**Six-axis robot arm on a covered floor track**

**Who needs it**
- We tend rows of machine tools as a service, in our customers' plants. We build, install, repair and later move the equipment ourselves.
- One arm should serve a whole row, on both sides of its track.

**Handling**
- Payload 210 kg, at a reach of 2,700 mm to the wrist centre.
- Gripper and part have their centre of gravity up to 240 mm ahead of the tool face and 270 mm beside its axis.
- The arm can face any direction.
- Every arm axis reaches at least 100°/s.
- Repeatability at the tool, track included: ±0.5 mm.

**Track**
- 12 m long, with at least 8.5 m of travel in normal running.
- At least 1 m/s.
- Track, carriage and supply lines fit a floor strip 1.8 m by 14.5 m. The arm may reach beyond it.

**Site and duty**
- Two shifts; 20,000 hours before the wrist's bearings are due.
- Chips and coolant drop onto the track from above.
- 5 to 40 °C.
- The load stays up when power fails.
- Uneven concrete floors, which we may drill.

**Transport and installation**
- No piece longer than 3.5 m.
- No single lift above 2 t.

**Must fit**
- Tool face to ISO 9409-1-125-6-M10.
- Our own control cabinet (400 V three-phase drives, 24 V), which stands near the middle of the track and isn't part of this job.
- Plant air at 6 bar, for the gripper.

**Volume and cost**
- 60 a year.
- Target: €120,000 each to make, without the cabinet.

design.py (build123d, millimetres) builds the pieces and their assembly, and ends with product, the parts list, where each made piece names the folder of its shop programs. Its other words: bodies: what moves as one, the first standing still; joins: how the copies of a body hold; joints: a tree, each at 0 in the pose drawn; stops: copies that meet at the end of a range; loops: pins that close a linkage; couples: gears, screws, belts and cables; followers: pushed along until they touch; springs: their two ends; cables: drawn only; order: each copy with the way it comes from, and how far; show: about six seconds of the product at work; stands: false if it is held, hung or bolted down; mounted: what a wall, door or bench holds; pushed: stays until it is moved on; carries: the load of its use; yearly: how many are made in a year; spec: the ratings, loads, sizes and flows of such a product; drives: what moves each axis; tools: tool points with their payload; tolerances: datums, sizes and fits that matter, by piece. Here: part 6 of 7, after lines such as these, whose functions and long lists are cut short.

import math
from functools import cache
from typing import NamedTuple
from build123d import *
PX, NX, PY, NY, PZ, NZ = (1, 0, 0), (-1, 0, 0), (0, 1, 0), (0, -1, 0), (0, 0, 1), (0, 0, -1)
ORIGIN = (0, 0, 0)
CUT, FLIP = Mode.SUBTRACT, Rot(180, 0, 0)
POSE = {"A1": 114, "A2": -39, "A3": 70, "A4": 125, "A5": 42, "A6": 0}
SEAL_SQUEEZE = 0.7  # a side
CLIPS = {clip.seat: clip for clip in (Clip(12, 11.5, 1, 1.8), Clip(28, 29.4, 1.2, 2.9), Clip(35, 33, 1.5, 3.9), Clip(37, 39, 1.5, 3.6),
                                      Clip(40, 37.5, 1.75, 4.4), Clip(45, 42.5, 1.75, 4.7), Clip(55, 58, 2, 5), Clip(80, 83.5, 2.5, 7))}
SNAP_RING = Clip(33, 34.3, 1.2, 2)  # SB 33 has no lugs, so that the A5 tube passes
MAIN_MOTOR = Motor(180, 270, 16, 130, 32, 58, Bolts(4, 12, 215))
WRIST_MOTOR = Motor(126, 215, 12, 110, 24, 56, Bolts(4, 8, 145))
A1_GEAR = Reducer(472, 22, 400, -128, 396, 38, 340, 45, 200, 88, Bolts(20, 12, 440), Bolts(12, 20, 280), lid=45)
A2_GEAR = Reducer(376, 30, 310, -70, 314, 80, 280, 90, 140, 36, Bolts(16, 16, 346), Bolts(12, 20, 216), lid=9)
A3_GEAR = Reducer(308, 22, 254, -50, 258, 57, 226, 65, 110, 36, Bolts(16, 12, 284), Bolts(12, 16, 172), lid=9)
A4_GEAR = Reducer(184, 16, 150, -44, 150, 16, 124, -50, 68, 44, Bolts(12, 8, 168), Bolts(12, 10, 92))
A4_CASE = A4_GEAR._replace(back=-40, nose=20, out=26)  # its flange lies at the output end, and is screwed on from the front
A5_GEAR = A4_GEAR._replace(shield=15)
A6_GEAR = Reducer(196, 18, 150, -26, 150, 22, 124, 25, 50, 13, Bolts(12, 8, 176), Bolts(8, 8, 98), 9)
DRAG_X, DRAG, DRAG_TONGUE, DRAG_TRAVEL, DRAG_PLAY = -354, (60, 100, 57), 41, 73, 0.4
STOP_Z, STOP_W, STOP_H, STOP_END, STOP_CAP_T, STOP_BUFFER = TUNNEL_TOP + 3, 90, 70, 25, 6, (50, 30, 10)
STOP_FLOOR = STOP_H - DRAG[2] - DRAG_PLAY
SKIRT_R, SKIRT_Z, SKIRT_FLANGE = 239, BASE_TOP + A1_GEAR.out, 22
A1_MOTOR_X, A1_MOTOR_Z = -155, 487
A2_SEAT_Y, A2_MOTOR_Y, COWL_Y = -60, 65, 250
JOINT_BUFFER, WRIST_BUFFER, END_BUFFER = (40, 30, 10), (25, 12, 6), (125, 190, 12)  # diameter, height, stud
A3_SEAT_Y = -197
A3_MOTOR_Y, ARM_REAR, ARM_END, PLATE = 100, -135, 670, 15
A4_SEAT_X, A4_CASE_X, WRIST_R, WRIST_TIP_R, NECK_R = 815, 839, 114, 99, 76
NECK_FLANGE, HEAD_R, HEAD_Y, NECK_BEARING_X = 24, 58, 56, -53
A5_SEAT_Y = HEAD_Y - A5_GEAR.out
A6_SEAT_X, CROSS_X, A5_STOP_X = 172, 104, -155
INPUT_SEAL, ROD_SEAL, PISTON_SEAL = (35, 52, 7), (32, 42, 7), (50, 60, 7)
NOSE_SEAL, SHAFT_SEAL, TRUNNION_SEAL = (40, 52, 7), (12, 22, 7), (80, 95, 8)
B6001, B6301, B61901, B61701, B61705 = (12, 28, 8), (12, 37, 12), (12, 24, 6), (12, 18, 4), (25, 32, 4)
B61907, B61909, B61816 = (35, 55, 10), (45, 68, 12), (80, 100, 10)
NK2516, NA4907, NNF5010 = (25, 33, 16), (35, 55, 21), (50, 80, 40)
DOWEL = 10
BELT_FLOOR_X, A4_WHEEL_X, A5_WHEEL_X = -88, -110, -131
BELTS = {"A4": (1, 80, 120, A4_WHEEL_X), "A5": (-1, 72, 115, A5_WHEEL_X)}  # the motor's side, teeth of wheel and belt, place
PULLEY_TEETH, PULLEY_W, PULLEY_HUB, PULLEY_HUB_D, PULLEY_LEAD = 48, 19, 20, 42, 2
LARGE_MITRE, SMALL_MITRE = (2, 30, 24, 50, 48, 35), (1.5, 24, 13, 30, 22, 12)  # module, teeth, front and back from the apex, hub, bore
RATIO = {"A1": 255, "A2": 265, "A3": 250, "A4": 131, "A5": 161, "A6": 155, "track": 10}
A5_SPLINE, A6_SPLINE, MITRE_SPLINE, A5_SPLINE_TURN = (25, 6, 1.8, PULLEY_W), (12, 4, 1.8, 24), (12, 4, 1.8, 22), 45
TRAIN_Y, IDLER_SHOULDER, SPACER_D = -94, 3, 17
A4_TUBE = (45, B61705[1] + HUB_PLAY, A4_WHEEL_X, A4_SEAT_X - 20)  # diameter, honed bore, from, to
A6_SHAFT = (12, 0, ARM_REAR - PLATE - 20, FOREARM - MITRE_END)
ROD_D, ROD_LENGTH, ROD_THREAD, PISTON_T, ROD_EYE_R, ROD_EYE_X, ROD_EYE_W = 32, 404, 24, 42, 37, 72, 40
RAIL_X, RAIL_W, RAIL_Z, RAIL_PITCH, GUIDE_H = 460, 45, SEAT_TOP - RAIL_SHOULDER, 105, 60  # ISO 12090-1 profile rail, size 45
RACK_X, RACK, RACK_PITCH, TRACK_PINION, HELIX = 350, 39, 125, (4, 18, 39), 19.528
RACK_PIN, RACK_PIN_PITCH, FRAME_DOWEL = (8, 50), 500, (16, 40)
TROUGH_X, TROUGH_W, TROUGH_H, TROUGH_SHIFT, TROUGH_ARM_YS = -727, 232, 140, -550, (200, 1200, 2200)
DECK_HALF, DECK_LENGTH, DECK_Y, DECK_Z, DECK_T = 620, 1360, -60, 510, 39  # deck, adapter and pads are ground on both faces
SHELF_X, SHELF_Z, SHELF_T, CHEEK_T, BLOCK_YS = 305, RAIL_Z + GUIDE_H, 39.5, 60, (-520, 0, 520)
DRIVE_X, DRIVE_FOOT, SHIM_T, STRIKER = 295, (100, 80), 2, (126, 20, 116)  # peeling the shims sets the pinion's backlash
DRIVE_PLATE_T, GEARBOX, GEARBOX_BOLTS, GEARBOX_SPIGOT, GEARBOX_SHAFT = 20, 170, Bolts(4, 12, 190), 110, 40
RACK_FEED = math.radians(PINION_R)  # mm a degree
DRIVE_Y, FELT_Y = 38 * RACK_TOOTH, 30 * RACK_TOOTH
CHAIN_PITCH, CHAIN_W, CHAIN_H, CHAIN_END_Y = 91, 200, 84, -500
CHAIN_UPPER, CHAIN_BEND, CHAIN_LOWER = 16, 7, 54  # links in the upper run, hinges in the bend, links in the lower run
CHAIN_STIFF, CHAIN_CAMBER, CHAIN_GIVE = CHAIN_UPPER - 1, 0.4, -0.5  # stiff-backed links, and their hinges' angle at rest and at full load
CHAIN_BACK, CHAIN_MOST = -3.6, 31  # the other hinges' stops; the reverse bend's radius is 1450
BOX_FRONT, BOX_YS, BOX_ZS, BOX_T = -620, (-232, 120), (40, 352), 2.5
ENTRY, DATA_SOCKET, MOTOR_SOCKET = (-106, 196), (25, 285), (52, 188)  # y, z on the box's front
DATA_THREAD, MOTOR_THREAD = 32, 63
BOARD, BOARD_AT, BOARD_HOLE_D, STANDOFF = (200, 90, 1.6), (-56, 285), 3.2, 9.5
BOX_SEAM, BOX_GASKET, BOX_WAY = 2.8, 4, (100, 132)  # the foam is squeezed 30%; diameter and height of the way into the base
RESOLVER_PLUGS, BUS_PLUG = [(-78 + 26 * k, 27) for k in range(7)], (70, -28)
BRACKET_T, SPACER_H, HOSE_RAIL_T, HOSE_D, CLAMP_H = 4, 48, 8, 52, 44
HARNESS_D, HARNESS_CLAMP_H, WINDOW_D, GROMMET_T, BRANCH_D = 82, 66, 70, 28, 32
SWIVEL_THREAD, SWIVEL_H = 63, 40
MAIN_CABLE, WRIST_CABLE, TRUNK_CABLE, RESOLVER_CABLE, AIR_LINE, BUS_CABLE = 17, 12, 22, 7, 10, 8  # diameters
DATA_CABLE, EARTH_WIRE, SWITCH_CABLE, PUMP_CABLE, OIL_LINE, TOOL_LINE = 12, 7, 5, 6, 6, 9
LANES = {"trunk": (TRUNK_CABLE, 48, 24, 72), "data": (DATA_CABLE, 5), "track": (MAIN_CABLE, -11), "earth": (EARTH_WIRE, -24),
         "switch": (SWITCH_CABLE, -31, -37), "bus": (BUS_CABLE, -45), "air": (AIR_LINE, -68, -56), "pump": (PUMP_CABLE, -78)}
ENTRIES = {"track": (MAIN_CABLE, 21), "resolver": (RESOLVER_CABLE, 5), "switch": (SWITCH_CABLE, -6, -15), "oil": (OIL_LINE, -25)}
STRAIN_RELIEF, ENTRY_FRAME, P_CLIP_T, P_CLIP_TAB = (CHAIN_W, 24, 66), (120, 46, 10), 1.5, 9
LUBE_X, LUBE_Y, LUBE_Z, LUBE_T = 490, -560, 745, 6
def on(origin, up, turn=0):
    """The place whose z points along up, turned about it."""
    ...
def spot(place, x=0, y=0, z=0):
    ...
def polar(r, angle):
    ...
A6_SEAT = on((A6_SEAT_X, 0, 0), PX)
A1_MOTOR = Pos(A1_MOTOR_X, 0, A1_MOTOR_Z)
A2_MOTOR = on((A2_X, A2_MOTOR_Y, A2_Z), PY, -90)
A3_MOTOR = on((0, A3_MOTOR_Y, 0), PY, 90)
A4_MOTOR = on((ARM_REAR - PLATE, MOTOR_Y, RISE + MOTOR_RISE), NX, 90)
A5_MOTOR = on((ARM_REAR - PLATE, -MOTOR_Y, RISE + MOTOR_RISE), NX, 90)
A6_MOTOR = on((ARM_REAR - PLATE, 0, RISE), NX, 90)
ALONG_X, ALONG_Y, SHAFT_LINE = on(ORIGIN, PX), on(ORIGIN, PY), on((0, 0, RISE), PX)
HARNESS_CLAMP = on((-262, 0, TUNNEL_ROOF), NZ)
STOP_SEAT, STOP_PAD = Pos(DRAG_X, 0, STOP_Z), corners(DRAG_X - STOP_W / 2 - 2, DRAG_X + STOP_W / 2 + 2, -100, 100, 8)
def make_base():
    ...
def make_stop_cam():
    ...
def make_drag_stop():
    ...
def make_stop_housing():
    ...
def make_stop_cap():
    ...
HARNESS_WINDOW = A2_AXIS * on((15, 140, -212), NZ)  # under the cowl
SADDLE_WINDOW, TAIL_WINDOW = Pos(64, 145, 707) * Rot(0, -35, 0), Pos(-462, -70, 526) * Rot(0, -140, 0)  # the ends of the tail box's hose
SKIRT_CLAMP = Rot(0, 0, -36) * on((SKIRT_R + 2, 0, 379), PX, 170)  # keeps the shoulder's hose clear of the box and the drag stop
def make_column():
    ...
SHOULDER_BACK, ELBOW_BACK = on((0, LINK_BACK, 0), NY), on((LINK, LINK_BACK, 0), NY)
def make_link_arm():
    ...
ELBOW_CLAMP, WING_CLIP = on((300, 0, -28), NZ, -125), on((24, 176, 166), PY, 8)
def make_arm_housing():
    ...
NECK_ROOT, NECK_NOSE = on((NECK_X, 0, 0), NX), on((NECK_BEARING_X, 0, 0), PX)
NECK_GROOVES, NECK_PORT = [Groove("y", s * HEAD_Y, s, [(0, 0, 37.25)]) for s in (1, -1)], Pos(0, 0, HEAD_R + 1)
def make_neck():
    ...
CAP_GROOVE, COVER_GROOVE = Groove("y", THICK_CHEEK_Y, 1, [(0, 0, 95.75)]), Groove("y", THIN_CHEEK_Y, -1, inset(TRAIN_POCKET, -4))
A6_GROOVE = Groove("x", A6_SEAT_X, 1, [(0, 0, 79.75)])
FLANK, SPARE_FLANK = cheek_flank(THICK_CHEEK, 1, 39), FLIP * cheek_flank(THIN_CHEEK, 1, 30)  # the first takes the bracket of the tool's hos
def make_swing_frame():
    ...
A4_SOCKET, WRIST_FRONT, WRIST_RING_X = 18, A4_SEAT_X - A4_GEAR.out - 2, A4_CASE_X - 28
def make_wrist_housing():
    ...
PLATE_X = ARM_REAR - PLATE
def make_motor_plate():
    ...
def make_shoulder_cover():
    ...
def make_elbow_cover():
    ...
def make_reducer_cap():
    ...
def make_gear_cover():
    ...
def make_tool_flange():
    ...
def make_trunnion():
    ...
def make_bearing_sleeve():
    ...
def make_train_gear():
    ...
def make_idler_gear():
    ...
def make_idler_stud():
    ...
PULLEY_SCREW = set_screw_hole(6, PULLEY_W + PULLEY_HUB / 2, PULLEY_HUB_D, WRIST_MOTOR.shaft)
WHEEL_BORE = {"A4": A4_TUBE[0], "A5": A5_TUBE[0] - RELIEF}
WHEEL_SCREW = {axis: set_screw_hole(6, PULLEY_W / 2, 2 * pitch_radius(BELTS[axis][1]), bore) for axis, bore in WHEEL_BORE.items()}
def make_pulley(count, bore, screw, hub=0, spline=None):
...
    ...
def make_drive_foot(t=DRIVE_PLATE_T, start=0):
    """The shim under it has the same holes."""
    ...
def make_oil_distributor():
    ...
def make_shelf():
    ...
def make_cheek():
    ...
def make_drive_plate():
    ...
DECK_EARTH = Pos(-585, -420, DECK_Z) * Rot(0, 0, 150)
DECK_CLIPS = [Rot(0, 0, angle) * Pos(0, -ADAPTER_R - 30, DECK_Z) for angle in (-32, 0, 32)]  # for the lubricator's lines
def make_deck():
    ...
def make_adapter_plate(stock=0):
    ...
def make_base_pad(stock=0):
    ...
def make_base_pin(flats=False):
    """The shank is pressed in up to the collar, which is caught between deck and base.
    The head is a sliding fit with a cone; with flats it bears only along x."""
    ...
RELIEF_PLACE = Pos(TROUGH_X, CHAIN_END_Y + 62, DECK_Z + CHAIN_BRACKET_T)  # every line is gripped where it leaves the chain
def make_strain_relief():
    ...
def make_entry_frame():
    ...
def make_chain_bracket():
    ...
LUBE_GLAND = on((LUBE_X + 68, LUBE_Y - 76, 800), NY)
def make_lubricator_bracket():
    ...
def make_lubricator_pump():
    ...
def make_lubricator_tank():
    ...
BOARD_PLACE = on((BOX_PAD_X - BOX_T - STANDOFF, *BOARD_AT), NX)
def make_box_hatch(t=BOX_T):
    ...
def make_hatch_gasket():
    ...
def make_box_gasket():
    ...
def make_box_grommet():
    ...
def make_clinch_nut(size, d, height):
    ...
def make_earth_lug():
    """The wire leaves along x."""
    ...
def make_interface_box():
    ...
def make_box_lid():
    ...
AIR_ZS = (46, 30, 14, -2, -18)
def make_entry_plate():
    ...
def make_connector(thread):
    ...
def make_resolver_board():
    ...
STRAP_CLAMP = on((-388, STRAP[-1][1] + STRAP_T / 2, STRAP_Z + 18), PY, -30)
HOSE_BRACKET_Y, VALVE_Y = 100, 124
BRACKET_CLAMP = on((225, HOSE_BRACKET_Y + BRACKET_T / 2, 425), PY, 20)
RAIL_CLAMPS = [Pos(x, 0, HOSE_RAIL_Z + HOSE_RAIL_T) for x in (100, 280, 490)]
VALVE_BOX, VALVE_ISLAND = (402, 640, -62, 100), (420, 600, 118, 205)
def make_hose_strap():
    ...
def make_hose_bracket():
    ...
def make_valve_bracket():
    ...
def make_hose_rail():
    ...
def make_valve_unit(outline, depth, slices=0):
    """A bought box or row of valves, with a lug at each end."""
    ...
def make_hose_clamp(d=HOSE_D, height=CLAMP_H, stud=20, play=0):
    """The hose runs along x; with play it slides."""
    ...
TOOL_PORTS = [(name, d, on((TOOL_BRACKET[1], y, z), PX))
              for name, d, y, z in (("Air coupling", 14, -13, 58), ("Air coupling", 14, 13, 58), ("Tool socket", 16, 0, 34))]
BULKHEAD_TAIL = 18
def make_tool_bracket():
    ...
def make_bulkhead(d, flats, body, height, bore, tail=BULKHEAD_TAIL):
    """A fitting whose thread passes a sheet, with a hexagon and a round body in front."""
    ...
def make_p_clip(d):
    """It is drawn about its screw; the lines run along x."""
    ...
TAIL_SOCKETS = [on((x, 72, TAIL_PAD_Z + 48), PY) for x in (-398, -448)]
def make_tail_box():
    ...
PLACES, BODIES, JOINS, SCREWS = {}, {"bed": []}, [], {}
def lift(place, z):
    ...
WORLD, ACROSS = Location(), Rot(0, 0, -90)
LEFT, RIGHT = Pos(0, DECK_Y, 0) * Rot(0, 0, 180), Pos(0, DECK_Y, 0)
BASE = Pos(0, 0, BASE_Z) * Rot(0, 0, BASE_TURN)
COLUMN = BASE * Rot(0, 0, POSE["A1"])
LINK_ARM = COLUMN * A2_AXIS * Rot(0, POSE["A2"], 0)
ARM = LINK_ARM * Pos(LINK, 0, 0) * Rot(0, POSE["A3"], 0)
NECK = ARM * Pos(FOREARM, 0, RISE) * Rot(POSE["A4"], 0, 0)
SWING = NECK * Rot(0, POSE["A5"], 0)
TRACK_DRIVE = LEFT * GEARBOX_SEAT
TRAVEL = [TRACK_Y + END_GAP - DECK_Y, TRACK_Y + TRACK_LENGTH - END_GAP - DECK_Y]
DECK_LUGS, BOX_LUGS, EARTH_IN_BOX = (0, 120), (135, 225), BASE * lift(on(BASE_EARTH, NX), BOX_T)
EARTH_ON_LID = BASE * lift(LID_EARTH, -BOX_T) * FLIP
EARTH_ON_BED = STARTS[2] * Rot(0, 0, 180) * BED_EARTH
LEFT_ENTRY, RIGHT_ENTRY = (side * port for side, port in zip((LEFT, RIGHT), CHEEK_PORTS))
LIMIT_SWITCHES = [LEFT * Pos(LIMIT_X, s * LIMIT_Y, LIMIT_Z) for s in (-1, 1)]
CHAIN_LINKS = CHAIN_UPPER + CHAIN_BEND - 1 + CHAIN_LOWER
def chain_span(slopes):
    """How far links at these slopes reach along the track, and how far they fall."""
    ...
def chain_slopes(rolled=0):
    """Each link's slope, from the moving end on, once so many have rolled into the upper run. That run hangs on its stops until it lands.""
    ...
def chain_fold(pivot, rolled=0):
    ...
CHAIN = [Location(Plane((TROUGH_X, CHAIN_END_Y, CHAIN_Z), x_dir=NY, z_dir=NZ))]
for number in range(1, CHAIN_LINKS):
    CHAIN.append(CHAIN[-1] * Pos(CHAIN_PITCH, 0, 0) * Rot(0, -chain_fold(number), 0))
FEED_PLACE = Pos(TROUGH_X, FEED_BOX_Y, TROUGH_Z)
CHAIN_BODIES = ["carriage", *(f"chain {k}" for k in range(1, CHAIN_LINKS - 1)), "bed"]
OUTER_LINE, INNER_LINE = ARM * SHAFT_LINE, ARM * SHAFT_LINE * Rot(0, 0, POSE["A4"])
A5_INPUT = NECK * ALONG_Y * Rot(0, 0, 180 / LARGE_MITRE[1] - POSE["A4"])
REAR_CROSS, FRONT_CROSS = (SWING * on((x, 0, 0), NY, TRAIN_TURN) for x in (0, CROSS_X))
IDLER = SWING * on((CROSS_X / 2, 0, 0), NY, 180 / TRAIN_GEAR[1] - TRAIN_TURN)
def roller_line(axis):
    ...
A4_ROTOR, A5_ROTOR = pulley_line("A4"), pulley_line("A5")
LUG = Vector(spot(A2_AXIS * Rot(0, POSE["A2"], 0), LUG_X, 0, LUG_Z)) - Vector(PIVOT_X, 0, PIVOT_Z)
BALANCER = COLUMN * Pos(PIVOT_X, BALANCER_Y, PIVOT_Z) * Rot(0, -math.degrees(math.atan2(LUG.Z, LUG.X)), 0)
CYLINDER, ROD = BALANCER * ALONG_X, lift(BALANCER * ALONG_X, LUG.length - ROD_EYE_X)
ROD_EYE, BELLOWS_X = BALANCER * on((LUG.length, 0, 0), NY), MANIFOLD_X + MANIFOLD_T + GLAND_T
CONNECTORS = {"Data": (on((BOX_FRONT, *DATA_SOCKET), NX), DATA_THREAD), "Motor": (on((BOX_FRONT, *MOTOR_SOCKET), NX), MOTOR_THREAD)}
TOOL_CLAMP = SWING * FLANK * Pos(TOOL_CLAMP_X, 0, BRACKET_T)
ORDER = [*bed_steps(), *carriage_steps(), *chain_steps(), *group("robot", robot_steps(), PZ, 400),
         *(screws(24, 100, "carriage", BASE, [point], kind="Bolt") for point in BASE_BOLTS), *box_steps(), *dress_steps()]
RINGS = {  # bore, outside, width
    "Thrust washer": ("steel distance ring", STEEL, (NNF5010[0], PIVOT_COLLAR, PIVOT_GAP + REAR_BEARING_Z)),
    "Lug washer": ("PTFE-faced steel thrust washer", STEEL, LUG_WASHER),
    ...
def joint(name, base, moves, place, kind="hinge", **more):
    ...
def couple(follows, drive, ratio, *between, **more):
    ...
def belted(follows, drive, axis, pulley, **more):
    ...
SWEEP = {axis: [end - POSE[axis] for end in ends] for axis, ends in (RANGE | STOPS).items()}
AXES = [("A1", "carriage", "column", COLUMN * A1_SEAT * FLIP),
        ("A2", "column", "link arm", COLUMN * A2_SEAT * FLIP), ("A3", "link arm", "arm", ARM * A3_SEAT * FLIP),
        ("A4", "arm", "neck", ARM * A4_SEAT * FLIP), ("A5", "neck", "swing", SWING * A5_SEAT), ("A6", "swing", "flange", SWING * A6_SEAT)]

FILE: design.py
SPINDLES = [("track pinion", "carriage", TRACK_DRIVE), ("felt pinion", "carriage", lift(LEFT * FELT_SEAT, PINION_FROM)),
            *((f"{axis} roller", "arm", lift(roller_line(axis), PULLEY_W / 2)) for axis in BELTS),
            ("Track motor", "carriage", TRACK_DRIVE * GEARBOX_MOTOR), ("A1 motor", "column", COLUMN * A1_MOTOR),
            ("A2 motor", "column", COLUMN * A2_MOTOR), ("A3 motor", "arm", ARM * A3_MOTOR), ("A4 shaft", "arm", lift(OUTER_LINE, BELT_FLOOR_X)),
            ("A4 motor", "arm", lift(A4_ROTOR, PLATE_X)), ("A5 input", "neck", lift(A5_INPUT, A5_SEAT_Y)), ("A5 shaft", "neck", NECK * NECK_NOSE),
            ("A5 coupling", "arm", lift(A5_ROTOR, PLATE_X)), ("A5 motor", "A5 coupling", lift(A5_ROTOR, PLATE_X)),
            ("A6 input", "swing", SWING * A6_SEAT), ("front cross shaft", "swing", lift(FRONT_CROSS, HEAD_Y)),
            ("idler", "swing", lift(IDLER, -TRAIN_Y)), ("rear cross shaft", "swing", lift(REAR_CROSS, HEAD_Y)),
            ("A6 coupling", "neck", lift(INNER_LINE, PLATE_X)), ("A6 motor", "A6 coupling", lift(INNER_LINE, PLATE_X))]
JOINTS = [
    joint("Track", "bed", "carriage", on((-RAIL_X, DECK_Y, RAIL_Z + 20), PY), "slide", range=TRAVEL),
    *(joint(*axis, range=SWEEP[axis[0]]) for axis in AXES), *(joint(name, base, name, place) for name, base, place in SPINDLES),
    joint("drag stop", "carriage", "drag stop", BASE * STOP_SEAT * on((0, 0, STOP_FLOOR + DRAG[2] / 2), PY), "slide", range=[-DRAG_TRAVEL, DRAG_TRAVEL]),
    joint("cylinder", "column", "cylinder", BALANCER * ALONG_Y, range=[-1, 26]),
    joint("rod", "cylinder", "rod", CYLINDER * MANIFOLD_FRONT, "slide", range=[-140, 160]),
    *(joint(CHAIN_BODIES[k - 1], CHAIN_BODIES[k], CHAIN_BODIES[k - 1], CHAIN[k] * ALONG_Y, limp=True,
            range=[(CHAIN_GIVE if k < CHAIN_STIFF else CHAIN_BACK * (k < CHAIN_LINKS - 1)) - chain_fold(k), CHAIN_MOST - chain_fold(k)])
      for k in range(CHAIN_LINKS - 1, 1, -1))]
COUPLES = [
    couple("Track", "track pinion", RACK_FEED, "Rack-1", "Track pinion-1"),
    couple("felt pinion", "Track", 1 / RACK_FEED, "Felt pinion-1", "Rack-1"),
    couple("Track motor", "track pinion", RATIO["track"], "Track input gear-1", "Track output shaft-1", unit=True),
    *(couple(f"{axis} {spindle}", axis, sign * RATIO[axis], f"{axis} input gear-1",
             f"{axis} reducer {'carrier' if sign > 0 else 'case'}-1", unit=True)
      for axis, spindle, sign in (("A1", "motor", -1), ("A2", "motor", 1), ("A3", "motor", -1),
                                  ("A4", "shaft", 1), ("A5", "input", -1), ("A6", "input", 1))),
    couple("A5 shaft", "A5 input", 1, "Large mitre gear-1", "Large mitre gear-2"),
    *(belted(f"{axis} motor", f"{axis} shaft", axis, f"Motor pulley-{k}") for k, axis in enumerate(BELTS, 1)),
    *(belted(f"{axis} roller", f"{axis} shaft", axis, f"Tension roller-{k}", crossed=True) for k, axis in enumerate(BELTS, 1)),
    couple("front cross shaft", "A6 input", -1, "Small mitre gear-3", "Small mitre gear-4"),
    couple("idler", "front cross shaft", -1, "Idler gear-1", "Train gear-2"),
    couple("rear cross shaft", "idler", -1, "Train gear-1", "Idler gear-1"),
    couple("A6 motor", "rear cross shaft", 1, "Small mitre gear-1", "Small mitre gear-2"),
    belted("A5 coupling", "A4", "A5", "Motor pulley-2"), couple("A6 coupling", "A5", -1, "Small mitre gear-1", "Small mitre gear-2")]

AT_TABLE, FOLDED = {"A1": 104, "A2": -36, "A3": 76, "A4": 100, "A5": 42, "A6": 0}, {"A1": 104, "A2": -88, "A3": 98, "A4": 60, "A5": 55, "A6": 180}
ARRIVED, AT_MACHINE = {**FOLDED, "A1": -20, "A6": 0}, {"A1": -45, "A2": -52, "A3": 68, "A4": 0, "A5": -16, "A6": -180}
LINK_SECONDS = [0.4, 0.24, 0.18, *[0.16] * 43, 0.18, 0.24, 0.4]
CHAIN_FREE, CHAIN_SLACK = (CHAIN_UPPER // 2, CHAIN_STIFF), 1


def stance(start, end=None, share=0):
    return {axis: round(start[axis] + share * ((end or start)[axis] - start[axis]) - POSE[axis], 2) for axis in POSE}


def track_at(rolled):
    run = chain_span(chain_slopes(rolled))[0] - chain_span(chain_slopes())[0]
    return {"track pinion": max(run - CHAIN_SLACK, 0) / RACK_FEED,
            **{CHAIN_BODIES[k - 1]: round(chain_fold(k, rolled) - chain_fold(k), 6) for k in range(2, CHAIN_LINKS) if k not in CHAIN_FREE}}


SHOW = [{"move": stance(AT_TABLE) | track_at(0), "seconds": 0.8}, {"move": stance(FOLDED), "seconds": 1.3},
        *({"move": stance(FOLDED, ARRIVED, k / len(LINK_SECONDS)) | track_at(k), "seconds": t, "steady": True}
          for k, t in enumerate(LINK_SECONDS, 1)),
        {"move": stance(AT_MACHINE), "seconds": 1.4}]


# ---------------------------------------------------------------- Cables

def leg(body, frame, *points):
    return [(body, Vector(spot(frame, *point))) for point in points]


def plug(body, socket, straight=25):
    return leg(body, socket, (0, 0, straight), ORIGIN)


def headings(path):
    chords = [(b - a).normalized() for (_, a), (_, b) in zip(path, path[1:])]
    return [chords[0], *((a + b).normalized() for a, b in zip(chords, chords[1:])), chords[-1]]


def strand(path, u, v):
    """A way that runs beside a bundle's middle line."""
    side, beside = Vector(PZ), []
    for (body, point), heading in zip(path, headings(path)):
        side = (side - heading * side.dot(heading)).normalized()
        beside.append((body, point + side * u + heading.cross(side) * v))
    return beside


def cable(d, path, finish="black rubber"):
    return {"d": d, "finish": finish, "through": [[body, tuple(point), tuple(heading)] for (body, point), heading in zip(path, headings(path))]}


def through_chain(line, k=0):
    """From the feed box to the strain relief on the carriage."""
    lane = LANES[line][1 + k]
    links = [leg(CHAIN_BODIES[n], CHAIN[n], (CHAIN_PITCH / 2, lane, 0))[0] for n in reversed(range(CHAIN_LINKS))]
    return (leg("bed", CHAIN[-1], (CHAIN_PITCH + FEED_BOX_Y - FEED_BOX[1] / 2 - CHAIN_FIXED_Y, lane, 0)) + links
            + leg("carriage", RELIEF_PLACE, *((-lane, y, CHAIN_H / 2) for y in (-12, 12, 20))))


def through_cheek(entry, line, k=0):
    return leg("carriage", entry, *((ENTRIES[line][1 + k], 0, z) for z in (20, 10, -CHEEK_T / 2, -CHEEK_T - 5)))


def clipped(d, place, aside=0, up=0):
    return leg("carriage", place, *((x, d / 2 + P_CLIP_TAB + aside, d / 2 + P_CLIP_T + up) for x in (-12, 12)))


def swivel(back):
    """Out of the link arm, along a joint's axis."""
    return leg("link arm", LINK_ARM * back, (0, 0, 5), (0, 0, SWIVEL_H), (0, 0, SWIVEL_H + 25))


def grip(body, clamp, sense=1, height=CLAMP_H):
    return leg(body, clamp, *((sense * x, 0, height) for x in (-45, -20, 20, 45)))


TO_COLUMN = (leg("carriage", BASE, (-450, 0, BOX_WAY[1])) + grip("carriage", BASE * HARNESS_CLAMP, height=HARNESS_CLAMP_H)
             + leg("carriage", BASE, (-120, 0, 120), (-30, 0, 152), (0, 0, 240)) + leg("column", COLUMN, (0, 0, 370), (0, 0, 480)))
SHOULDER_LOOP = (leg("column", COLUMN * HARNESS_WINDOW, (0, 0, -34), (0, 0, -8))
                 + leg("column", COLUMN, (362, 132, 428), (351, 107, 389), (334, 67, 365), (315, 15, 357), (290, -55, 361))
                 + grip("column", COLUMN * SKIRT_CLAMP) + leg("column", COLUMN, (105, -365, 420), (100, -560, 470), (205, -640, 565), (310, -580, 648))
                 + swivel(SHOULDER_BACK)[::-1])
ELBOW_LOOP = (swivel(ELBOW_BACK) + leg("arm", ARM, (50, -585, -16), (175, -645, -42), (325, -605, 12), (428, -450, 102), (452, -300, 110),
                                       (432, -190, 48), (385, -112, -25)) + grip("arm", ARM * ELBOW_CLAMP))
# The wrist motors' six cables go on in a braided sleeve, round the A3 motor and under the wing
BRANCH = (leg("arm", ARM, (250, 72, -70), (190, 145, -52), (154, 186, 10), (126, 192, 74), (80, 193, 120))
          + leg("arm", ARM * WING_CLIP, *((x, BRANCH_D / 2 + P_CLIP_TAB, BRANCH_D / 2 + P_CLIP_T) for x in (12, -12)))
          + leg("arm", ARM, (-42, 202, 129), (-100, 214, 86), (-142, 206, 57), (-160, 196, 49)))
TAIL_HOSE = (leg("column", COLUMN * SADDLE_WINDOW, (0, 0, -34), (0, 0, 2)) + leg("column", COLUMN, (-35, 164, 760), (-203, 192, 714))
             + grip("column", COLUMN * STRAP_CLAMP, -1) + leg("column", COLUMN, (-525, 160, 505), (-590, 60, 452), (-545, -42, 458))
             + leg("column", COLUMN * TAIL_WINDOW, (0, 0, 8), (0, 0, -34)))
TO_LINK = (TO_COLUMN + leg("column", COLUMN, (30, 30, 555), (120, 110, 565), (250, 135, 556), (340, 140, 550)) + SHOULDER_LOOP
           + leg("link arm", LINK_ARM, (30, -320, 0), (120, -287, 0), (550, -290, 0), (840, -305, 0), (1000, -332, 0), (1080, -329, 0), (1130, -346, 0)))
TO_ELBOW = TO_LINK + ELBOW_LOOP
# Ten lines lie round the A3 motor's cable, and fill 58% of the hose's 45 mm bore
ROUND_CORE = [RESOLVER_CABLE, *[WRIST_CABLE, RESOLVER_CABLE] * 3, AIR_LINE, AIR_LINE, BUS_CABLE]
LAY = [polar(16, 360 * (sum(ROUND_CORE[:k]) + d / 2) / sum(ROUND_CORE)) for k, d in enumerate(ROUND_CORE)]


def to_track_motor(line, aside, socket):
    """Through the left cheek and three clips; the power cable and the resolver's lie side by side in them."""
    clips = (LEFT * SHELF_CLIPS[0][1], LEFT * DRIVE_CLIP, TRACK_DRIVE * GEARBOX_CLIP)
    return (through_cheek(LEFT_ENTRY, line) + [point for place in clips for point in clipped(25, place, aside)]
            + leg("carriage", LEFT, (66 - aside, 390, 378)) + plug("carriage", TRACK_DRIVE * GEARBOX_MOTOR * socket, 60))


def down_to_cheek(line, k=0):
    """Half a turn from the strain relief to the entry frame below it."""
    x, (_, y, z) = TROUGH_X - LANES[line][1 + k], spot(LEFT_ENTRY, ENTRIES[line][1 + k])
    return through_chain(line, k) + leg("carriage", WORLD, (x - 4, -360, 545), (x - 12, y + 45, 470), (x, y + 12, z + 38))


def round_adapter(aside):
    return (leg("carriage", WORLD, (-570, aside - 470, 524), (-460, aside - 455, 516))
            + [point for place in DECK_CLIPS for point in clipped(12, place, aside)]
            + leg("carriage", WORLD, (420, aside - 480, 517), (490, aside - 485, 555)))


def branched(k, *points):
    """The ways of a wrist motor's two cables through the sleeve, and on to its sockets."""
    return [strand(BRANCH, *polar(r, 120 * k + turn)) + strand(leg("arm", ARM, *points), aside, 0) for r, turn, aside in ((7, 0, 6), (10.5, 60, -6))]


def beside(body, frame, *points):
    return [strand(leg(body, frame, *points), aside, 0) for aside in (6, -6)]


# Each motor's body, place and size, its bundle, the places of its two cables in the bundle, and their ways on to its sockets
FEEDS = [
    ("column", COLUMN * A1_MOTOR, MAIN_MOTOR, TO_COLUMN, [(31, 0), (20, 20)], leg("column", COLUMN, (-28, 14, 560))),
    ("column", COLUMN * A2_MOTOR, MAIN_MOTOR, TO_COLUMN, [(-31, 0), (-20, -20)],
     leg("column", COLUMN, (50, 50, 570), (170, 110, 640), (235, 130, 760), (315, 160, 790)),
     leg("column", COLUMN, (50, 70, 550), (165, 175, 572), (205, 240, 566), (240, 268, 610), (242, 262, 700), (275, 205, 775))),
    ("arm", ARM * A3_MOTOR, MAIN_MOTOR, TO_ELBOW, [(0, 0), LAY[0]], *beside("arm", ARM, (235, 90, -88), (150, 175, -108), (65, 200, -116))),
    ("arm", ARM * A4_MOTOR, WRIST_MOTOR, TO_ELBOW, LAY[1:3], *branched(0, (-195, 180, 50), (-220, 150, 62))),
    ("arm", ARM * A5_MOTOR, WRIST_MOTOR, TO_ELBOW, LAY[3:5], *branched(1, (-195, 165, 36), (-200, 20, 28), (-198, -60, 34), (-210, -112, 62))),
    ("arm", ARM * A6_MOTOR, WRIST_MOTOR, TO_ELBOW, LAY[5:7], *branched(2, (-205, 170, 36), (-218, 70, 30)))]
BOARD_SOCKETS = [BASE * BOARD_PLACE * Pos(x, y, BOARD[2]) for x, y in [*RESOLVER_PLUGS, BUS_PLUG]]
DATA_PLUG, MOTOR_PLUG = (BASE * place for place, _ in CONNECTORS.values())
AIR_WAYS = [BASE * on((BOX_FRONT, ENTRY[0], ENTRY[1] + z), NX) for z in AIR_ZS]
BLUE, PALE, GREEN = "#2f9fc4 plastic", "#8b8d88 plastic", "#8a9a2a plastic"


def motor_cables():
    for number, (body, place, size, bundle, (power, signal), *onward) in enumerate(FEEDS):
        sockets, apart = [plug(body, place * socket) for socket in motor_sockets(size)], 6 * (body == "column")
        yield cable(MAIN_CABLE if size is MAIN_MOTOR else WRIST_CABLE, leg("carriage", MOTOR_PLUG, (0, 0, -14), (0, 0, -40))
                    + strand(bundle, *power) + strand(onward[0] + sockets[0], apart, 0)[:-2] + sockets[0])
        yield cable(RESOLVER_CABLE, plug("carriage", BOARD_SOCKETS[number], 40)[::-1]
                    + leg("carriage", BASE, (-515, 14 * number - 80, 185)) + strand(bundle, *signal)
                    + strand(onward[-1] + sockets[1], -apart, 0)[:-2] + sockets[1], PALE)


def chain_cables():
    over_deck = lambda *points: leg("carriage", WORLD, *points)
    power, signal = motor_sockets(MAIN_MOTOR)
    # The arm's three motor cables, each for one main axis and one wrist axis, and its data cable
    rise = over_deck((-775, -355, 595), (-765, -330, 675), (-745, -420, 730), (-680, -515, 738)) + plug("carriage", lift(MOTOR_PLUG, 66), 70)
    for k in range(3):
        yield cable(TRUNK_CABLE, through_chain("trunk", k) + strand(rise, *polar(13, 120 * k)))
    yield cable(DATA_CABLE, through_chain("data") + over_deck((-725, -375, 610), (-685, -430, 700), (-600, -525, 810))
                + plug("carriage", lift(DATA_PLUG, 66), 40), PALE)
    # The track motor's power and resolver
    yield cable(MAIN_CABLE, down_to_cheek("track") + to_track_motor("track", -4, power))
    yield cable(RESOLVER_CABLE, plug("carriage", BOARD_SOCKETS[6], 40)[::-1] + leg("carriage", BASE, (-520, -40, 200))
                + leg("carriage", AIR_WAYS[3], *((0, 0, z) for z in (-35, -10, 14, 45)))
                + over_deck((-490, -540, 660), (-590, -420, 570), (-660, -380, 500), (-675, -390, 400)) + to_track_motor("resolver", 8.5, signal), PALE)
    # The limit switches
    (_, first), (_, second) = SHELF_CLIPS[1:]
    for k, switch in enumerate(LIMIT_SWITCHES):
        yield cable(SWITCH_CABLE, down_to_cheek("switch", k) + through_cheek(LEFT_ENTRY, "switch", k)
                    + [point for place in (first, second)[:2 - k] for point in clipped(12, LEFT * place, -2.5, 5 * k - 2.5)]
                    + leg("carriage", switch, (60, 30, 115), (20, 10, 132)) + plug("carriage", lift(switch, LIMIT_LENGTH + 8), 15))
    # Through the arm: working air and pilot air to the valve island, and the fieldbus to the I/O box
    inlets = [(VALVE_ISLAND[0], 170, 188), (VALVE_ISLAND[0], 150, 170), (VALVE_BOX[0], 157, 60)]
    for k, (line, finish) in enumerate((("air", BLUE), ("air", BLUE), ("bus", PALE))):
        yield cable(LANES[line][0], through_chain(line, k % 2)
                    + over_deck((-645 - 13 * k, -385 + 5 * k, 605), (-590, -450, 690 - 16 * k), (-500, -560, 762 - 16 * k))
                    + leg("carriage", AIR_WAYS[k], *((0, 0, z) for z in (55, 14, -10, -45))) + strand(TO_ELBOW, *LAY[7 + k])
                    + leg("arm", ARM, (255, 130 - 10 * k, -55 - 6 * k), (265, 200 - 14 * k, 20 - 12 * k)) + plug("arm", ARM * on(inlets[k], NX), 50), finish)
    # The lubricator's supply, round the adapter plate
    yield cable(PUMP_CABLE, through_chain("pump") + over_deck((-628, -395, 566), (-603, -425, 550)) + round_adapter(-3)
                + over_deck((518, -560, 600), (522, -640, 680), (540, -672, 770)) + plug("carriage", LUBE_GLAND, 20))


# The tool's hose slides in the rail's guides, and its loop over the motors pays out what the wrist winds up
TOOL_HOSE = (grip("arm", ARM * BRACKET_CLAMP, -1)
             + leg("arm", ARM, (90, 155, 430), (-15, 185, 325), (-105, 215, 250), (-205, 165, 260), (-210, 70, 305), (-140, 10, 340), (-36, 0, 346))
             + [point for clamp in RAIL_CLAMPS for point in grip("arm", ARM * clamp)]
             + leg("arm", ARM, (660, -55, 315), (755, -135, 180), (850, -190, 35))
             + leg("neck", ARM, (945, -210, -45), (1100, -225, -90), (1205, -225, -50))
             + grip("swing", TOOL_CLAMP)[:-1])


def dress_cables():
    def from_tool(k, *points):
        hose = strand(TOOL_HOSE[::-1], *polar(11, 165 + 120 * k))
        return (plug("swing", SWING * FLANK * lift(TOOL_PORTS[k][2], -BULKHEAD_TAIL) * FLIP, 15)[::-1] + hose
                + leg("arm", ARM * Pos(0, 11 * k, 0), *points))

    # Corrugated hoses: the harness's two loops with the wrist motors' sleeve, the tail box's and the tool's
    yield cable(HOSE_D, SHOULDER_LOOP)
    yield cable(HOSE_D, ELBOW_LOOP)
    yield cable(BRANCH_D, BRANCH)
    yield cable(HOSE_D, TAIL_HOSE)
    yield cable(HOSE_D, TOOL_HOSE)
    # The tool's air and signals, from the wrist's bracket through the hose to the valves and the I/O box, and the valves' lead
    for k in range(2):
        yield cable(TOOL_LINE, from_tool(k, (320, 138, 350), (350, 165, 230), (320, 190, 130), (345, 175, 105))
                    + plug("arm", ARM * on((VALVE_ISLAND[0], 155 + 11 * k, 135), NX)), BLUE)
    yield cable(TOOL_LINE, from_tool(2, (326, 140, 350), (365, 170, 230), (340, 225, 96), (300, 230, -66), (325, 200, -195), (450, 165, -220))
                + plug("arm", ARM * on((495, 174, VALVE_BOX[2]), NZ), 70), PALE)
    yield cable(6, plug("arm", ARM * on((610, VALVE_Y + 80, 70), PY), 20)[::-1]
                + leg("arm", ARM, (570, 232, 5), (440, 228, 55)) + plug("arm", ARM * on((435, VALVE_Y + 60, 150), PY), 25))


def signal_cables():
    # From the data connector to the board, and through the column's hose and the tail's pocket to the tail box
    yield cable(8, plug("carriage", BOARD_SOCKETS[-1], 40)[::-1] + leg("carriage", DATA_PLUG, (0, 0, -45), (0, 0, -14)))
    yield cable(8, leg("carriage", DATA_PLUG, (0, 0, -14), (0, 0, -45)) + leg("carriage", BASE, (-530, 20, 200)) + strand(TO_COLUMN, 0, -29)
                + leg("column", COLUMN, (30, 70, 570), (92, 135, 630)) + TAIL_HOSE
                + leg("column", COLUMN, (-412, -55, 592), (-395, 30, 625), (-382, 112, 652), (-376, 128, 715))
                + plug("column", COLUMN * TAIL_SOCKETS[0], 20))

def earth_wires():
    # From the feed box to the bed, and through the chain to the deck; on to the base and its box, and to the box's lid
    lug = lambda body, place, k=0, turn=0: leg(body, lift(place, 2 * k) * Rot(0, 0, turn), (45, 0, 8), (23, 0, 3.9))
    (deck_in, deck_out), (box_in, box_out) = ([lug("carriage", place, *at) for at in enumerate(turns)]
                                              for place, turns in ((DECK_EARTH, DECK_LUGS), (EARTH_IN_BOX, BOX_LUGS)))
    yield cable(EARTH_WIRE, lug("bed", EARTH_ON_BED)[::-1] + leg("bed", FEED_PLACE, (190, -330, 30), (130, -190, -45), (40, -105, -60))
                + plug("bed", FEED_PLACE * on((0, -FEED_GLAND, 0), NZ)), GREEN)
    yield cable(EARTH_WIRE, through_chain("earth") + leg("carriage", WORLD, (-685, -380, 555)) + deck_in, GREEN)
    yield cable(EARTH_WIRE, deck_out[::-1] + leg("carriage", WORLD, (-560, -510, 600), (-490, -555, 680))
                + leg("carriage", AIR_WAYS[4], *((0, 0, z) for z in (45, 14, -10, -35)))
                + leg("carriage", BASE, (-500, 30, 90)) + box_in, GREEN)
    yield cable(EARTH_WIRE, box_out[::-1] + leg("carriage", BASE, (-450, 75, 110)) + lug("carriage", EARTH_ON_LID), GREEN)


def oil_lines():
    # From the pump to a distributor on each shelf, and on to the guide blocks and the felt pinion
    outlet = lambda y: plug("carriage", on((LUBE_X + 40, LUBE_Y + y, 710), NZ), 40)[::-1]
    port = lambda side, y: plug("carriage", side * DISTRIBUTOR_AT * on((DISTRIBUTOR[0] / 2, y, 11), PX))
    yield cable(OIL_LINE, outlet(60) + leg("carriage", WORLD, (545, -460, 560), (635, -425, 525), (660, -415, 400))
                + through_cheek(RIGHT_ENTRY, "oil") + port(RIGHT, -26))
    yield cable(OIL_LINE, outlet(35) + round_adapter(3)[::-1] + leg("carriage", WORLD, (-605, -440, 535), (-640, -375, 520), (-660, -365, 400))
                + through_cheek(LEFT_ENTRY, "oil") + [point for d, place in SHELF_CLIPS[1:] for point in clipped(d, LEFT * place, 3)] + port(LEFT, -26))
    for side in (LEFT, RIGHT):
        for k, (x, y, z) in enumerate(OIL_WAYS):
            yield cable(4, port(side, 12 * k - 12)[::-1] + leg("carriage", side * Pos(x, y, z), (-14, 30 * (1 if k == 0 else -1), 22),
                                                               (0, 0, 6), (0, 0, -SHELF_T), (-4, -12, -SHELF_T - 14), (-4, -25, -SHELF_T - 15)))
    yield cable(4, port(LEFT, 24)[::-1] + leg("carriage", LEFT, (415, -150, 345), (415, FELT_Y - 60, 350), (385, FELT_Y, 350), (374, FELT_Y, 315))
                + plug("carriage", lift(LEFT * FELT_SEAT, PINION_FROM - DRIVE_PLATE_T + RACK + 4), 8))


def placed(name, part=None):
    part = part or (make_ring(*RINGS[name][2]) if name in RINGS else make_screw(*SCREWS[name]))
    return [place * part for place in PLACES[name]]


if __name__ == "__main__":
    assembly = Compound(children=[
        *placed("Sleeper", make_sleeper()),  # Sleeper
        *placed("Beam", make_beam()),  # Beam
        *placed("Cross member", make_cross_member()),  # Cross member
        *placed("Post", make_post()),  # Post
        *placed("Post pad", make_post_pad()),  # Post pad
        *placed("Post foot", make_post_foot()),  # Post foot
        *placed("Splice flange", make_splice_flange()),  # Splice flange
        *placed("Rail seat", make_rail_seat()),  # Rail seat
        *placed("Spine", make_spine()),  # Spine
        *placed("Cover bearer", make_cover_bearer()),  # Cover bearer
        *placed("Trough arm", make_trough_arm()),  # Trough arm
        *placed("Trough", make_trough()),  # Trough
        *placed("Levelling foot", make_foot()),  # Levelling foot
        *placed("Nut M24", make_hexagon(36, 21.5, 24)),  # Nut M24
        *placed("Nut M20", make_hexagon(30, 18, 20)),  # Nut M20
        *placed("Floor anchor", make_floor_anchor()),  # Floor anchor
        *placed("Earth lug", make_earth_lug()),  # Earth lug
        *placed("Rail", make_rail()),  # Rail
        *placed("Rack", make_rack()),  # Rack
        *placed("Rack dowel", make_pin(*RACK_PIN)),  # Rack dowel
        *placed("Frame dowel", make_pin(*FRAME_DOWEL)),  # Frame dowel
        *placed("Limit cam", make_limit_cam()),  # Limit cam
        *placed("Guide block", make_guide_block()),  # Guide block
        *placed("Shelf", make_shelf()),  # Shelf
        *placed("Cheek", make_cheek()),  # Cheek
        *placed("Entry frame", make_entry_frame()),  # Entry frame
        *placed("P-clip 12", make_p_clip(12)),  # P-clip 12
        *placed("P-clip 25", make_p_clip(25)),  # P-clip 25
        *placed("P-clip 32", make_p_clip(BRANCH_D)),  # P-clip 32
        *placed("Oil distributor", make_oil_distributor()),  # Oil distributor
        *placed("Track gearbox", make_track_gearbox()),  # Track gearbox
        *placed("Track output shaft", make_gearbox_output()),  # Track output shaft
        *placed("Main motor stator", make_motor_stator(MAIN_MOTOR)),  # Main motor stator
        *placed("Main motor brake", make_motor_brake(MAIN_MOTOR)),  # Main motor brake
        *placed("Main motor resolver", make_motor_resolver(MAIN_MOTOR)),  # Main motor resolver
        *placed("Main motor bearing", make_motor_bearing()),  # Main motor bearing
        *placed("Main motor rotor", make_motor_rotor(MAIN_MOTOR)),  # Main motor rotor
        *placed("Track input gear", make_main_input_gear(112)),  # Track input gear
        *placed("Track pinion", make_track_pinion()),  # Track pinion
        *placed("Pinion washer"),  # Pinion washer
        *placed("Drive plate", make_drive_plate()),  # Drive plate
        *placed("Drive foot", make_drive_foot()),  # Drive foot
        *placed("Felt axle", make_felt_axle()),  # Felt axle
        *placed("Felt pinion", make_felt_pinion()),  # Felt pinion
        *placed("Limit switch", make_limit_switch()),  # Limit switch
        *placed("Switch nut", make_hexagon(24, 4, 18)),  # Switch nut
        *placed("Drive shim", make_drive_foot(SHIM_T, SHELF_X - DRIVE_X)),  # Drive shim
        *placed("Striker", make_striker()),  # Striker
        *placed("End plate", make_end_plate()),  # End plate
        *placed("End buffer", make_buffer(*END_BUFFER)),  # End buffer
        *placed("Cover", make_cover()),  # Cover
        *placed("Deck", make_deck()),  # Deck
        *placed("Adapter plate", make_adapter_plate()),  # Adapter plate
        *placed("Base pad", make_base_pad()),  # Base pad
        *placed("Base pin", make_base_pin()),  # Base pin
        *placed("Sword pin", make_base_pin(flats=True)),  # Sword pin
        *placed("Lubricator bracket", make_lubricator_bracket()),  # Lubricator bracket
        *placed("Lubricator pump", make_lubricator_pump()),  # Lubricator pump
        *placed("Lubricator tank", make_lubricator_tank()),  # Lubricator tank
        *placed("Chain moving end", make_chain_link(outer=False, end=1)),  # Chain moving end
        *placed("Chain outer link", make_chain_link(outer=True)),  # Chain outer link
        *placed("Chain inner link", make_chain_link(outer=False)),  # Chain inner link
        *placed("Chain fixed end", make_chain_link(outer=True, end=-1)),  # Chain fixed end
        *placed("Feed box", make_feed_box()),  # Feed box
        *placed("Glide bar", make_glide_bar()),  # Glide bar
        *placed("Chain bracket", make_chain_bracket()),  # Chain bracket
        *placed("Strain relief", make_strain_relief()),  # Strain relief
        *placed("Column", make_column()),  # Column
        *placed("A1 reducer case", make_reducer_case(A1_GEAR)),  # A1 reducer case
        *placed("A1 reducer carrier", make_reducer_carrier(A1_GEAR)),  # A1 reducer carrier
        *placed("Stop cam", make_stop_cam()),  # Stop cam
        *placed("Carrier dowel", make_pin(DOWEL, 2 * DOWEL)),  # Carrier dowel
        *placed("Base", make_base()),  # Base
        *placed("Input seal", make_lip_seal(*INPUT_SEAL)),  # Input seal
        *placed("A1 input gear", make_main_input_gear(103, A1_MOTOR_Z - SKIRT_Z + A1_GEAR.back)),  # A1 input gear
        *placed("Joint buffer", make_buffer(*JOINT_BUFFER)),  # Joint buffer
        *placed("Column grommet"),  # Column grommet
        *placed("Stop housing", make_stop_housing()),  # Stop housing
        *placed("Drag stop", make_drag_stop()),  # Drag stop
        *placed("Stop buffer", make_buffer(*STOP_BUFFER)),  # Stop buffer
        *placed("Stop cap", make_stop_cap()),  # Stop cap
        *placed("A2 reducer case", make_reducer_case(A2_GEAR)),  # A2 reducer case
        *placed("A2 reducer carrier", make_reducer_carrier(A2_GEAR)),  # A2 reducer carrier
        *placed("A2 input gear", make_main_input_gear(195, A2_MOTOR_Y - A2_SEAT_Y + A2_GEAR.back)),  # A2 input gear
        *placed("Link arm", make_link_arm()),  # Link arm
        *placed("Shoulder cover", make_shoulder_cover()),  # Shoulder cover
        *placed("Hose swivel", make_bulkhead(SWIVEL_THREAD, 75, 70, SWIVEL_H, HOSE_D, 12)),  # Hose swivel
        *placed("Swivel nut", make_hexagon(75, 6, SWIVEL_THREAD)),  # Swivel nut
        *placed("Manifold", make_manifold()),  # Manifold
        *placed("Barrel", make_barrel()),  # Barrel
        *placed("Piston rod", make_piston_rod()),  # Piston rod
        *placed("Piston", make_piston()),  # Piston
        *placed("Piston seal", make_lip_seal(*PISTON_SEAL, SEAL_SQUEEZE)),  # Piston seal
        *placed("Rod seal", make_lip_seal(*ROD_SEAL, SEAL_SQUEEZE)),  # Rod seal
        *placed("Gland", make_gland()),  # Gland
        *placed("Bellows", make_bellows(LUG.length - ROD_EYE_X - BELLOWS_X)),  # Bellows
        *placed("Gland cuff clamp", make_ear_clamp(GLAND_CUFF_R)),  # Gland cuff clamp
        *placed("Rod cuff clamp", make_ear_clamp(ROD_CUFF_R)),  # Rod cuff clamp
        *placed("Rod eye", make_rod_eye()),  # Rod eye
        *placed("Bearing NA4907 outer ring", make_bearing_ring(NA4907, outer=True, set_back=0.5)),  # Bearing NA4907 outer ring
        *placed("Bearing NA4907 inner ring", make_bearing_ring(NA4907, outer=False)),  # Bearing NA4907 inner ring
        *placed("Rod O-ring", make_rod_o_ring()),  # Rod O-ring
        *placed("Cylinder bottom", make_cylinder_bottom()),  # Cylinder bottom
        *placed("Barrel nut", make_barrel_nut()),  # Barrel nut
        *placed("Rear eye", make_rear_eye()),  # Rear eye
        *placed("Bearing NNF5010 outer ring", make_bearing_ring(NNF5010, outer=True)),  # Bearing NNF5010 outer ring
        *placed("Bearing NNF5010 inner ring", make_bearing_ring(NNF5010, outer=False)),  # Bearing NNF5010 inner ring
        *placed("Circlip 80", make_circlip(CLIPS[80])),  # Circlip 80
        *placed("Accumulator", make_accumulator()),  # Accumulator
        *placed("Gauge", make_gauge()),  # Gauge
        *placed("Filling coupling", make_hexagon(19, 22, stud=14, length=12)),  # Filling coupling
        *placed("Rupture plug", make_hexagon(19, 8, stud=14, length=12)),  # Rupture plug
        *placed("Breather", make_hexagon(8, 5, stud=5, length=6)),  # Breather
        *placed("Lug pin", make_lug_pin()),  # Lug pin
        *placed("Lug bush", make_lug_bush()),  # Lug bush
        *placed("Lug washer"),  # Lug washer
        *placed("Thrust washer"),  # Thrust washer
        *placed("Pivot pin", make_pivot_pin()),  # Pivot pin
        *placed("Circlip 35", make_circlip(CLIPS[35])),  # Circlip 35
        *placed("Circlip 40", make_circlip(CLIPS[40])),  # Circlip 40
        *placed("Arm housing", make_arm_housing()),  # Arm housing
        *placed("A3 reducer case", make_reducer_case(A3_GEAR)),  # A3 reducer case
        *placed("A3 reducer carrier", make_reducer_carrier(A3_GEAR)),  # A3 reducer carrier
        *placed("A3 input gear", make_main_input_gear(345, A3_MOTOR_Y - A3_SEAT_Y + A3_GEAR.back)),  # A3 input gear
        *placed("Elbow cover", make_elbow_cover()),  # Elbow cover
        *placed("Neck", make_neck()),  # Neck
        *placed("Bearing 61907 outer ring", make_bearing_ring(B61907, outer=True)),  # Bearing 61907 outer ring
        *placed("Bearing 61907 inner ring", make_bearing_ring(B61907, outer=False)),  # Bearing 61907 inner ring
        *placed("Bearing 61701 outer ring", make_bearing_ring(B61701, outer=True, over=0)),  # Bearing 61701 outer ring
        *placed("Bearing 61701 inner ring", make_bearing_ring(B61701, outer=False)),  # Bearing 61701 inner ring
        *placed("Bearing 61901 outer ring", make_bearing_ring(B61901, outer=True, over=0)),  # Bearing 61901 outer ring
        *placed("Bearing 61901 inner ring", make_bearing_ring(B61901, outer=False)),  # Bearing 61901 inner ring
        *placed("Bearing 61705 outer ring", make_bearing_ring(B61705, outer=True, over=0)),  # Bearing 61705 outer ring
        *placed("Bearing 61705 inner ring", make_bearing_ring(B61705, outer=False)),  # Bearing 61705 inner ring
        *placed("Bearing 6301 outer ring", make_bearing_ring(B6301, outer=True)),  # Bearing 6301 outer ring
        *placed("Bearing 6301 inner ring", make_bearing_ring(B6301, outer=False)),  # Bearing 6301 inner ring
        *placed("A5 tube", make_a5_tube()),  # A5 tube
        *placed("A5 nose", make_a5_nose()),  # A5 nose
        *placed("Nose seal", make_lip_seal(*NOSE_SEAL)),  # Nose seal
        *placed("Shaft seal", make_lip_seal(*SHAFT_SEAL)),  # Shaft seal
        *placed("Trunnion seal", make_lip_seal(*TRUNNION_SEAL)),  # Trunnion seal
        *placed("Circlip 37", make_circlip(CLIPS[37])),  # Circlip 37
        *placed("Circlip 55", make_circlip(CLIPS[55])),  # Circlip 55
        *placed("Wrist buffer", make_buffer(*WRIST_BUFFER)),  # Wrist buffer
        *placed("Mitre shim", make_mitre_shim()),  # Mitre shim
        *placed("Key 5", make_key(5)),  # Key 5
        *placed("Large mitre gear", make_mitre_gear(LARGE_MITRE)),  # Large mitre gear
        *placed("Mitre nut", make_mitre_nut()),  # Mitre nut
        *placed("A6 shaft", make_a6_shaft()),  # A6 shaft
        *placed("Bearing spacer"),  # Bearing spacer
        *placed("Small mitre shim"),  # Small mitre shim
        *placed("Key 4", make_key(4)),  # Key 4
        *placed("Small mitre gear", make_mitre_gear(SMALL_MITRE)),  # Small mitre gear
        *placed("Nose cap", make_nose_cap()),  # Nose cap
        *placed("Taper plug", make_screw("ISO4026", 10, 8)),  # Taper plug
        *placed("Neck O-ring", make_o_ring(NECK_GROOVES[0])),  # Neck O-ring
        *placed("Swing frame", make_swing_frame()),  # Swing frame
        *placed("Cap O-ring", make_o_ring(CAP_GROOVE)),  # Cap O-ring
        *placed("Cover O-ring", make_o_ring(COVER_GROOVE)),  # Cover O-ring
        *placed("A6 O-ring", make_o_ring(A6_GROOVE)),  # A6 O-ring
        *placed("A5 reducer case", make_reducer_case(A5_GEAR)),  # A5 reducer case
        *placed("A5 reducer carrier", make_reducer_carrier(A5_GEAR)),  # A5 reducer carrier
        *placed("A5 input gear", make_input_gear(A5_GEAR.bore, A5_SEAT_Y + A5_GEAR.nose + A5_GEAR.shield, NOSE_SEAT_Z, 0, LARGE_MITRE[5], LARGE_MITRE[3] - NOSE_SEAT_Z)),  # A5 input gear
        *placed("Reducer cap", make_reducer_cap()),  # Reducer cap
        *placed("Bearing 61816 outer ring", make_bearing_ring(B61816, outer=True)),  # Bearing 61816 outer ring
        *placed("Bearing 61816 inner ring", make_bearing_ring(B61816, outer=False)),  # Bearing 61816 inner ring
        *placed("Trunnion", make_trunnion()),  # Trunnion
        *placed("Cross shaft", make_cross_shaft()),  # Cross shaft
        *placed("Bearing 6001 outer ring", make_bearing_ring(B6001, outer=True)),  # Bearing 6001 outer ring
        *placed("Bearing 6001 inner ring", make_bearing_ring(B6001, outer=False)),  # Bearing 6001 inner ring
        *placed("Circlip 28", make_circlip(CLIPS[28])),  # Circlip 28
        *placed("Gear spacer"),  # Gear spacer
        *placed("Bearing sleeve", make_bearing_sleeve()),  # Bearing sleeve
        *placed("Train gear", make_train_gear()),  # Train gear
        *placed("Circlip 12", make_circlip(CLIPS[12])),  # Circlip 12
        *placed("Cover dowel", make_pin(6, 16)),  # Cover dowel
        *placed("Idler gear", make_idler_gear()),  # Idler gear
        *placed("Idler stud", make_idler_stud()),  # Idler stud
        *placed("Idler spacer"),  # Idler spacer
        *placed("Gear cover", make_gear_cover()),  # Gear cover
        *placed("A6 reducer case", make_reducer_case(A6_GEAR)),  # A6 reducer case
        *placed("A6 reducer carrier", make_reducer_carrier(A6_GEAR)),  # A6 reducer carrier
        *placed("A6 input gear", make_input_gear(A6_GEAR.bore, A6_SEAT_X + A6_GEAR.nose - CROSS_X, SMALL_MITRE[2], 0, A6_SHAFT[0], SMALL_MITRE[3] - SMALL_MITRE[2])),  # A6 input gear
        *placed("Tool flange", make_tool_flange()),  # Tool flange
        *placed("Wrist housing", make_wrist_housing()),  # Wrist housing
        *placed("A4 reducer case", make_reducer_case(A4_CASE)),  # A4 reducer case
        *placed("A4 reducer carrier", make_reducer_carrier(A4_GEAR)),  # A4 reducer carrier
        *placed("A4 input gear", make_input_gear(A4_GEAR.bore, A4_SEAT_X - A4_GEAR.back, A4_TUBE[3] - A4_SOCKET, 60, A4_TUBE[0], A4_SOCKET)),  # A4 input gear
        *placed("A4 tube", make_a4_tube()),  # A4 tube
        *placed("Needle bearing NK2516", make_ring(*NK2516)),  # Needle bearing NK2516
        *placed("Circlip 33", make_circlip(SNAP_RING, lugs=())),  # Circlip 33
        *placed("Bearing 61909 outer ring", make_bearing_ring(B61909, outer=True, over=0)),  # Bearing 61909 outer ring
        *placed("Bearing 61909 inner ring", make_bearing_ring(B61909, outer=False)),  # Bearing 61909 inner ring
        *placed("Circlip 45", make_circlip(CLIPS[45])),  # Circlip 45
        *placed("Wheel spacer"),  # Wheel spacer
        *placed("A4 wheel", make_pulley(BELTS["A4"][1], WHEEL_BORE["A4"], WHEEL_SCREW["A4"])),  # A4 wheel
        *placed("A4 belt", make_belt("A4")),  # A4 belt
        *placed("A5 wheel", make_pulley(BELTS["A5"][1], WHEEL_BORE["A5"], WHEEL_SCREW["A5"], spline=A5_SPLINE)),  # A5 wheel
        *placed("A5 belt", make_belt("A5")),  # A5 belt
        *placed("Motor plate", make_motor_plate()),  # Motor plate
        *placed("Roller spacer"),  # Roller spacer
        *placed("Roller axle", make_roller_axle()),  # Roller axle
        *placed("Tension roller", make_tension_roller()),  # Tension roller
        *placed("Washer M8", make_ring(8.32, 16, 1.6)),  # Washer M8
        *placed("Wrist motor stator", make_motor_stator(WRIST_MOTOR)),  # Wrist motor stator
        *placed("Wrist motor brake", make_motor_brake(WRIST_MOTOR)),  # Wrist motor brake
        *placed("Wrist motor resolver", make_motor_resolver(WRIST_MOTOR)),  # Wrist motor resolver
        *placed("Wrist motor bearing", make_motor_bearing()),  # Wrist motor bearing
        *placed("Wrist motor rotor", make_motor_rotor(WRIST_MOTOR)),  # Wrist motor rotor
        *placed("Motor pulley", make_pulley(PULLEY_TEETH, WRIST_MOTOR.shaft, PULLEY_SCREW, PULLEY_HUB)),  # Motor pulley
        *placed("A6 motor stator", make_motor_stator(WRIST_MOTOR)),  # A6 motor stator
        *placed("A6 motor brake", make_motor_brake(WRIST_MOTOR)),  # A6 motor brake
        *placed("A6 motor resolver", make_motor_resolver(WRIST_MOTOR)),  # A6 motor resolver
        *placed("A6 motor bearing", make_motor_bearing()),  # A6 motor bearing
        *placed("A6 motor rotor", make_motor_rotor(WRIST_MOTOR, hollow=True)),  # A6 motor rotor
        *placed("Box lid", make_box_lid()),  # Box lid
        *placed("Clinch nut M5", make_clinch_nut(5, 8.7, 2)),  # Clinch nut M5
        *placed("Lock nut M6", make_lock_nut(6, 10, 5.2, 7)),  # Lock nut M6
        *placed("Entry plate", make_entry_plate()),  # Entry plate
        *placed("Data connector", make_connector(DATA_THREAD)),  # Data connector
        *placed("Data connector nut", make_hexagon(41, 6, DATA_THREAD)),  # Data connector nut
        *placed("Motor connector", make_connector(MOTOR_THREAD)),  # Motor connector
        *placed("Motor connector nut", make_hexagon(75, 6, MOTOR_THREAD)),  # Motor connector nut
        *placed("Interface box", make_interface_box()),  # Interface box
        *placed("Standoff", make_turned([(1.5, 0), (2.1, 0), (2.1, BOX_T + STANDOFF), (1.5, BOX_T + STANDOFF)])),  # Standoff
        *placed("Box gasket", make_box_gasket()),  # Box gasket
        *placed("Hatch gasket", make_hatch_gasket()),  # Hatch gasket
        *placed("Box hatch", make_box_hatch()),  # Box hatch
        *placed("Box grommet", make_box_grommet()),  # Box grommet
        *placed("Resolver board", make_resolver_board()),  # Resolver board
        *placed("Hose strap", make_hose_strap()),  # Hose strap
        *placed("Hose clamp", make_hose_clamp()),  # Hose clamp
        *placed("Hose guide", make_hose_clamp(play=4)),  # Hose guide
        *placed("Harness clamp", make_hose_clamp(HARNESS_D, HARNESS_CLAMP_H, 40, 4)),  # Harness clamp
        *placed("Lock nut M10", make_lock_nut(10, 16, 8.4, 11.4)),  # Lock nut M10
        *placed("Tail box", make_tail_box()),  # Tail box
        *placed("Hose bracket", make_hose_bracket()),  # Hose bracket
        *placed("Valve bracket", make_valve_bracket()),  # Valve bracket
        *placed("Clinch nut M6", make_clinch_nut(6, 11, 4)),  # Clinch nut M6
        *placed("Spacer", make_ring(11, 20, SPACER_H)),  # Spacer
        *placed("Hose rail", make_hose_rail()),  # Hose rail
        *placed("Valve box", make_valve_unit(VALVE_BOX, 80)),  # Valve box
        *placed("Valve island", make_valve_unit(VALVE_ISLAND, 60, 6)),  # Valve island
        *placed("Tool bracket", make_tool_bracket()),  # Tool bracket
        *placed("Air coupling", make_bulkhead(14, 19, 18, 32, TOOL_LINE)),  # Air coupling
        *placed("Air coupling nut", make_hexagon(19, 4, 14)),  # Air coupling nut
        *placed("Tool socket", make_bulkhead(16, 20, 15, 18, TOOL_LINE)),  # Tool socket
        *placed("Tool socket nut", make_hexagon(20, 4, 16)),  # Tool socket nut
        *placed("Countersunk screw M5x10"),  # Countersunk screw M5x10
        *placed("Countersunk screw M8x30"),  # Countersunk screw M8x30
        *placed("Countersunk screw M12x35"),  # Countersunk screw M12x35
        *placed("Bolt M8x20"),  # Bolt M8x20
        *placed("Bolt M16x45"),  # Bolt M16x45
        *placed("Bolt M20x65"),  # Bolt M20x65
        *placed("Bolt M20x70"),  # Bolt M20x70
        *placed("Bolt M24x70"),  # Bolt M24x70
        *placed("Bolt M24x100"),  # Bolt M24x100
        *placed("Set screw M6x6"),  # Set screw M6x6
        *placed("Cap screw M3x6"),  # Cap screw M3x6
        *placed("Cap screw M5x12"),  # Cap screw M5x12
        *placed("Cap screw M5x20"),  # Cap screw M5x20
        *placed("Cap screw M6x12"),  # Cap screw M6x12
        *placed("Cap screw M6x16"),  # Cap screw M6x16
        *placed("Cap screw M6x20"),  # Cap screw M6x20
        *placed("Cap screw M6x30"),  # Cap screw M6x30
        *placed("Cap screw M8x16"),  # Cap screw M8x16
        *placed("Cap screw M8x20"),  # Cap screw M8x20
        *placed("Cap screw M8x25"),  # Cap screw M8x25
        *placed("Cap screw M8x30"),  # Cap screw M8x30
        *placed("Cap screw M8x40"),  # Cap screw M8x40
        *placed("Cap screw M8x50"),  # Cap screw M8x50
        *placed("Cap screw M10x25"),  # Cap screw M10x25
        *placed("Cap screw M10x35"),  # Cap screw M10x35
        *placed("Cap screw M10x45"),  # Cap screw M10x45
        *placed("Cap screw M10x75"),  # Cap screw M10x75
        *placed("Cap screw M10x80"),  # Cap screw M10x80
        *placed("Cap screw M12x20"),  # Cap screw M12x20
        *placed("Cap screw M12x25"),  # Cap screw M12x25
        *placed("Cap screw M12x35"),  # Cap screw M12x35
        *placed("Cap screw M12x40"),  # Cap screw M12x40
        *placed("Cap screw M12x45"),  # Cap screw M12x45
        *placed("Cap screw M12x55"),  # Cap screw M12x55
        *placed("Cap screw M12x65"),  # Cap screw M12x65
        *placed("Cap screw M16x25"),  # Cap screw M16x25
        *placed("Cap screw M16x50"),  # Cap screw M16x50
        *placed("Cap screw M16x55"),  # Cap screw M16x55
        *placed("Cap screw M20x55"),  # Cap screw M20x55
